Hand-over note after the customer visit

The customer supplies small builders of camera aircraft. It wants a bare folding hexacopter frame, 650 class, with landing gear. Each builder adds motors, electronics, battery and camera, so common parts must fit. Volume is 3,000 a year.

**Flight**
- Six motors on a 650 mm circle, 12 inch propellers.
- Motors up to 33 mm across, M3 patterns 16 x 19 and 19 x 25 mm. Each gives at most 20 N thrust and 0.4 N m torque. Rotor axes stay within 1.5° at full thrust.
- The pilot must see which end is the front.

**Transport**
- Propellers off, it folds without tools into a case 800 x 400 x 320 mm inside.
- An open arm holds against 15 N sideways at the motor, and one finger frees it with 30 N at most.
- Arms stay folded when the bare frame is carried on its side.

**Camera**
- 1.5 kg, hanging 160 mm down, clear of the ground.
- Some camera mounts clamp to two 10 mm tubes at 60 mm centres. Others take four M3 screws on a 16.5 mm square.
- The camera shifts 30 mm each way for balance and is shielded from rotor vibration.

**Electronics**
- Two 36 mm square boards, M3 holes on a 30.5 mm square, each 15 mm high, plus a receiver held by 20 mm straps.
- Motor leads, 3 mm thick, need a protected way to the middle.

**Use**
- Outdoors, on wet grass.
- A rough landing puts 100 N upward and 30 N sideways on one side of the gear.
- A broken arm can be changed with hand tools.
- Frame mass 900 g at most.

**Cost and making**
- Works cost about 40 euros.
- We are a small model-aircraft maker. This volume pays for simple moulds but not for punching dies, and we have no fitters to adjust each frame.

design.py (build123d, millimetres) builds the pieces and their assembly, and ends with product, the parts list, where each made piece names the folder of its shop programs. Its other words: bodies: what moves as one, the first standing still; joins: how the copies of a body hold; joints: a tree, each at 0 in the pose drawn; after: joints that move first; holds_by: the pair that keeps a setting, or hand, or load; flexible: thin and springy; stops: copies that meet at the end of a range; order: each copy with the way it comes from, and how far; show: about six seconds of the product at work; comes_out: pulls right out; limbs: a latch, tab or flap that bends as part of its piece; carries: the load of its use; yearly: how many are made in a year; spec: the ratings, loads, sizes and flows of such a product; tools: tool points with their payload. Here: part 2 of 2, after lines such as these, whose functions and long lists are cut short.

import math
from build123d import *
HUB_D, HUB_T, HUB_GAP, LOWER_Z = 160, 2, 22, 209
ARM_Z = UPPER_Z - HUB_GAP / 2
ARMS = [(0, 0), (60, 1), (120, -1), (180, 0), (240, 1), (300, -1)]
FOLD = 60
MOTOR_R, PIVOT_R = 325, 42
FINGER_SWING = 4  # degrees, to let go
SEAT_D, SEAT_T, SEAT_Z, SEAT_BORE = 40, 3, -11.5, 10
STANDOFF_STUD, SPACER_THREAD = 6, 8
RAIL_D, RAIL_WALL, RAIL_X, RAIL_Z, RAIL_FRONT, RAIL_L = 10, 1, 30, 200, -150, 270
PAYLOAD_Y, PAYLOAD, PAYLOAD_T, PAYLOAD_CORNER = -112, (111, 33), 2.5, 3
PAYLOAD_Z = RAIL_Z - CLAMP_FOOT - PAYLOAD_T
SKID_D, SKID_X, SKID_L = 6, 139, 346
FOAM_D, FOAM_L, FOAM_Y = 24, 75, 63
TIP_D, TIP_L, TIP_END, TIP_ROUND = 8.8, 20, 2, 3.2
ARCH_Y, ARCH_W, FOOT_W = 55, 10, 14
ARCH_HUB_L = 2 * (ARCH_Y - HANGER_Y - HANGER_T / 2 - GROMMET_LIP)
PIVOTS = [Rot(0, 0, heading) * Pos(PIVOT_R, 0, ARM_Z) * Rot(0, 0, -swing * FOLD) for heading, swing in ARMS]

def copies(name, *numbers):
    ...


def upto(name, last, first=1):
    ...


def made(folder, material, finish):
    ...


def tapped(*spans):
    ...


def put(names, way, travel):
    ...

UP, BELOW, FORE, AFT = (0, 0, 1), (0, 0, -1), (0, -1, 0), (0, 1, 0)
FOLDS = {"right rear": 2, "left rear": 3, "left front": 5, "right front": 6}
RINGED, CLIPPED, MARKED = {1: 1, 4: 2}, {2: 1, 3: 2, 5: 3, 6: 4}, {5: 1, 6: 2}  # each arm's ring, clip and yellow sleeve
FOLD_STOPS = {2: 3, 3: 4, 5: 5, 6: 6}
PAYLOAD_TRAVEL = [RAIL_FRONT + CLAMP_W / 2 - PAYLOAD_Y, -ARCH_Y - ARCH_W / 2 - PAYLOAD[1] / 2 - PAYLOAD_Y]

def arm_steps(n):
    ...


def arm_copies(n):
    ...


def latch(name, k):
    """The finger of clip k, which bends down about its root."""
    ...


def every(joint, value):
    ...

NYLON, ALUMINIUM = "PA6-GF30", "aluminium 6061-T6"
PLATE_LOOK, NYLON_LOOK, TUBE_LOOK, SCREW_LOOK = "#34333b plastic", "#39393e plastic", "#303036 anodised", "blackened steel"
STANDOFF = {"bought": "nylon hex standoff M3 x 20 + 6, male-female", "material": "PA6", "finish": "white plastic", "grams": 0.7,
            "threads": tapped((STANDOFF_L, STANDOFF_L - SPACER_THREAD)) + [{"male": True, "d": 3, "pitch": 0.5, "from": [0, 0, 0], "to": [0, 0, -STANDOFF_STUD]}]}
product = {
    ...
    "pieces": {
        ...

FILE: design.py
        "Payload clamp": made("payload_clamp", NYLON, NYLON_LOOK),
        "Arch": made("arch", NYLON, NYLON_LOOK),
        "Skid": made("skid", ALUMINIUM, TUBE_LOOK),
        "Cross rod": made("cross_rod", ALUMINIUM, TUBE_LOOK),
        "Tee": made("tee", NYLON, NYLON_LOOK),
        "Foam sleeve": made("foam_sleeve", "foam", "#424146 foam"),
        "Skid cap": made("skid_cap", "TPE", "black rubber"),
        "Grommet": {"bought": "EPDM grommet 9.5 x 14 x 3", "material": "rubber", "finish": "black rubber", "grams": 0.7},
        "Brass spacer": {"bought": "brass hex spacer M3 x 22, female-female", "material": "brass C360", "finish": "brass", "grams": 3.2,
                         "threads": tapped((0, SPACER_THREAD), (HUB_GAP, HUB_GAP - SPACER_THREAD))},
        "Pivot sleeve": {"bought": "stainless round standoff M3 x 22, 6 across, female-female", "material": "stainless steel 303", "finish": "stainless steel", "grams": 4.1,
                         "threads": tapped((0, SPACER_THREAD), (HUB_GAP, HUB_GAP - SPACER_THREAD))},
        "Lower standoff": STANDOFF,
        "Upper standoff": STANDOFF,
        "Standoff nut": {"bought": "CLINCH M3"},  # all press-in nuts are of the broaching kind that is made for laminate
        "Nylon screw": {"bought": "ISO7045 M3x8", "material": "PA6", "finish": "white plastic", "grams": 0.1},
        "Spacer screw": {"bought": "ISO7380 M3x6", "finish": SCREW_LOOK},  # fitted with thread locker
        "Clip screw": {"bought": "TAPPING 2.2x8", "finish": SCREW_LOOK},
        "Lock insert": {"bought": "INSERT M2.5x4"},
        "Lock screw": {"bought": "ISO4026 M2.5x6", "finish": SCREW_LOOK},  # 0.15 N m with thread locker: it bites the plain rail wherever that lies
        "Pivot bolt": {"bought": "ISO7380 M3x8", "finish": SCREW_LOOK},  # 0.8 N m with thread locker: the plates are clamped on the sleeve and don't bear on the thread
        "Pivot washer": {"bought": "disc spring DIN 2093 C 12.5 x 6.2 x 0.35, 150 N", "material": "stainless spring steel 301", "finish": "stainless steel", "grams": 0.25, "flexible": True},
        "Mount screw": {"bought": "ISO7380 M2.5x12", "finish": SCREW_LOOK},  # 0.15 N m, until the cap meets the ears
        "Mount nut": {"bought": "ISO10511 M2.5", "finish": SCREW_LOOK},
        "Hanger screw": {"bought": "ISO7380 M3x8", "finish": SCREW_LOOK},  # fitted with thread locker
        "Hanger nut": {"bought": "CLINCH M3"},
        "Payload bolt": {"bought": "ISO7380 M3x25", "finish": "copper"},  # copper-plated steel
        "Payload nut": {"bought": "ISO10511 M3", "finish": SCREW_LOOK},
        "Pinch screw": {"bought": "ISO7380 M2.5x12", "finish": SCREW_LOOK},
        "Pinch nut": {"bought": "ISO10511 M2.5", "finish": SCREW_LOOK},
    },
    "bodies": {
        "frame": ["Lower plate-1"],
        **{f"{name} arm": arm_copies(n) for name, n in FOLDS.items()},
        "payload": ["Payload plate-1", *[c for name in ("Payload clamp", "Payload bolt", "Payload nut", "Pinch screw", "Pinch nut") for c in upto(name, 2)]],
    },
    "joins": [
        *[[f"Root block-{n}", f"Arm tube-{n}", "press"] for n in range(1, 7)],
        *[[f"Marker sleeve-{k}", f"Arm tube-{n}", "press"] for n, k in MARKED.items()],  # shrunk on with hot air
        *[[nut, "Lower plate-1", "press"] for nut in upto("Hanger nut", 8)],
        *[[nut, "Upper plate-1", "press"] for nut in upto("Standoff nut", 4)],
        *[[f"Lock insert-{n}", f"Arch-{2 - n % 2}", "press"] for n in range(1, 5)],
        *[[f"Grommet-{n}", f"Rail hanger-{n}", "snap"] for n in range(1, 5)],
        *[[f"Rail-{(n + 1) // 2}", f"Grommet-{n}", "press"] for n in range(1, 5)],
        # Feet and tees are open eyes that are slid on and grip the skid with their sprung barbs
        *[[f"Skid-{n}", f"Arch-{k}", "press"] for n in (1, 2) for k in (1, 2)],
        *[[f"Skid-{n}", f"Tee-{n}", "press"] for n in (1, 2)],
        *[["Cross rod-1", f"Tee-{n}", "glue"] for n in (1, 2)],
        *[[f"{name}-{n}", f"Skid-{(n + 1) // 2}", "press"] for name in ("Foam sleeve", "Skid cap") for n in range(1, 5)],
    ],
    "joints": [
        *[{"name": f"{name} fold", "type": "hinge", "on": "frame", "moves": f"{name} arm", "at": list(PIVOTS[n - 1].position),
           "axis": [0, 0, ARMS[n - 1][1]], "range": [0, FOLD], "after": {f"{name} finger": FINGER_SWING},
           "holds_by": [f"Pivot washer-{n}", f"Root block-{n}"]} for name, n in FOLDS.items()],
        # With its pinch screws slack, the carrier slides off the front of the rails.
        {"name": "payload slide", "type": "slide", "on": "frame", "moves": "payload", "at": [RAIL_X, PAYLOAD_Y, RAIL_Z], "axis": [0, 1, 0],
         "range": PAYLOAD_TRAVEL, "comes_out": True, "holds_by": ["Payload clamp-2", "Rail-2"]},
    ],
    "stops": [
        *[{"joint": f"{name} fold", "at": 0, "between": [f"Arm tube-{n}", f"Brass spacer-{FOLD_STOPS[n]}"]} for name, n in FOLDS.items()],
        *[{"joint": f"{name} fold", "at": FOLD, "between": [f"Arm tube-{n}", f"Arm clip-{CLIPPED[n]}"]} for name, n in FOLDS.items()],
        {"joint": "payload slide", "at": PAYLOAD_TRAVEL[1], "between": ["Payload plate-1", "Arch-1"]},
    ],
    "limbs": [latch(name, CLIPPED[n]) for name, n in FOLDS.items()],
    "order": [
        *[arm_steps(n) for n in range(1, 7)],
        *[{"group": f"hanger {n}", "steps": [{"put": [f"Rail hanger-{n}"]}, put([f"Grommet-{n}"], FORE, 10)]} for n in range(1, 5)],
        *[{"group": f"arch {n}", "steps": [{"put": [f"Arch-{n}"]}, put(copies("Lock insert", n, n + 2), BELOW, 15)]} for n in (1, 2)],
        {"group": "roof", "steps": [{"put": ["Upper plate-1"]}, put(upto("Standoff nut", 4), BELOW, 5)]},
        # Sleeves, spacers and clips are each screwed to the lower plate as they are set down. The rest is stacked on them from above.
        # A folding arm comes out alone, with its sleeve and washer, once its two pivot bolts are out. Off its sleeve, an arm's bore passes plugs.
        {"group": "hub", "steps": [
            {"put": ["Lower plate-1"]},
            put(upto("Hanger nut", 8), UP, 5),
            *[step for n in range(1, 7) for step in (put([f"Pivot sleeve-{n}"], UP, 10), put([f"Pivot bolt-{n}"], BELOW, 10))],
            *[step for n in range(1, 7) for step in (put([f"Brass spacer-{n}"], UP, 10), put([f"Spacer screw-{n}"], BELOW, 10))],
            *[step for n in range(1, 5) for step in (put([f"Arm clip-{n}"], UP, 25), put([f"Clip screw-{n}"], BELOW, 10))],
            *[step for n in range(1, 5) for step in (put([f"@hanger {n}"], BELOW, 10), put(copies("Hanger screw", 2 * n - 1, 2 * n), BELOW, 18))],
            put(upto("Pivot washer", 6), UP, 25),
            *[put([f"@arm {n}"], UP, 30) for n in RINGED],
            put(upto("Clip screw", 8, 5), BELOW, 10),
            *[put([f"@arm {n}"], UP, 30) for n in CLIPPED],
            put(["@roof"], UP, 15),
            put(upto("Pivot bolt", 12, 7), UP, 10),
            put(upto("Spacer screw", 12, 7), UP, 10),
            put(upto("Clip screw", 20, 9), UP, 10),
            put(upto("Lower standoff", 4), UP, 10),
            put(["Deck-1"], UP, 10),
            put(upto("Upper standoff", 4), UP, 12),
            put(["Top plate-1"], UP, 10),
            put(upto("Nylon screw", 4), UP, 12),
        ]},
        {"group": "carrier", "steps": [
            {"put": ["Payload plate-1"]},
            put(upto("Payload clamp", 2), UP, 10),
            put(upto("Payload bolt", 2), UP, 28),
            put(upto("Payload nut", 2), BELOW, 10),
            put(upto("Pinch screw", 2), UP, 15),
            put(upto("Pinch nut", 2), BELOW, 12),
        ]},
        {"put": ["Cross rod-1"]},
        put(["Tee-1"], (-1, 0, 0), 20),
        put(["Tee-2"], (1, 0, 0), 20),
        put(upto("Skid", 2), FORE, SKID_L / 2 + 10),
        put(["@arch 1"], FORE, SKID_L / 2 - ARCH_Y + 10),
        put(["@arch 2"], AFT, SKID_L / 2 - ARCH_Y + 10),
        put(copies("Foam sleeve", 1, 3), FORE, SKID_L / 2 - FOAM_Y + 5),
        put(copies("Foam sleeve", 2, 4), AFT, SKID_L / 2 - FOAM_Y + 5),
        put(copies("Skid cap", 1, 3), FORE, TIP_L + 5),
        put(copies("Skid cap", 2, 4), AFT, TIP_L + 5),
        put(["@hub"], UP, 30),
        put(upto("Rail", 2), AFT, ARCH_Y + ARCH_HUB_L - RAIL_FRONT),
        put(upto("Lock screw", 4), BELOW, 20),
        put(["@carrier"], FORE, 50),
    ],
    "show": [
        {"move": every("finger", FINGER_SWING), "seconds": 0.2},
        {"move": {"left front fold": FOLD, "right front fold": FOLD}, "seconds": 1.2},
        {"move": {"left rear fold": FOLD, "right rear fold": FOLD}, "seconds": 1.2},
        {"move": every("finger", 0), "seconds": 0.2},
        {"move": {"payload slide": 35}, "seconds": 0.7},
        {"move": {"payload slide": -25}, "seconds": 0.9},
        {"move": every("finger", FINGER_SWING), "seconds": 0.2},
        {"move": {**every("fold", 0), "payload slide": 0}, "seconds": 1.4},
        {"move": every("finger", 0), "seconds": 0.2},
    ],
    "tools": [{"on": "Payload plate-1", "at": [0, PAYLOAD_Y, PAYLOAD_Z], "payload_kg": 1.5}],
    "carries": [{"on": ["Payload plate-1"], "newtons": 15}],
    "spec": {
        "grams": 720,
        "size": [2 * MOTOR_R + SEAT_D, SKID_L + 2 * TIP_END, 280],
        "loads": [{"on": "Motor mount-1", "newtons": 20, "way": [0, 0, 1], "at": [MOTOR_R, 0, ARM_Z + SEAT_Z + SEAT_T]}],
    },
}
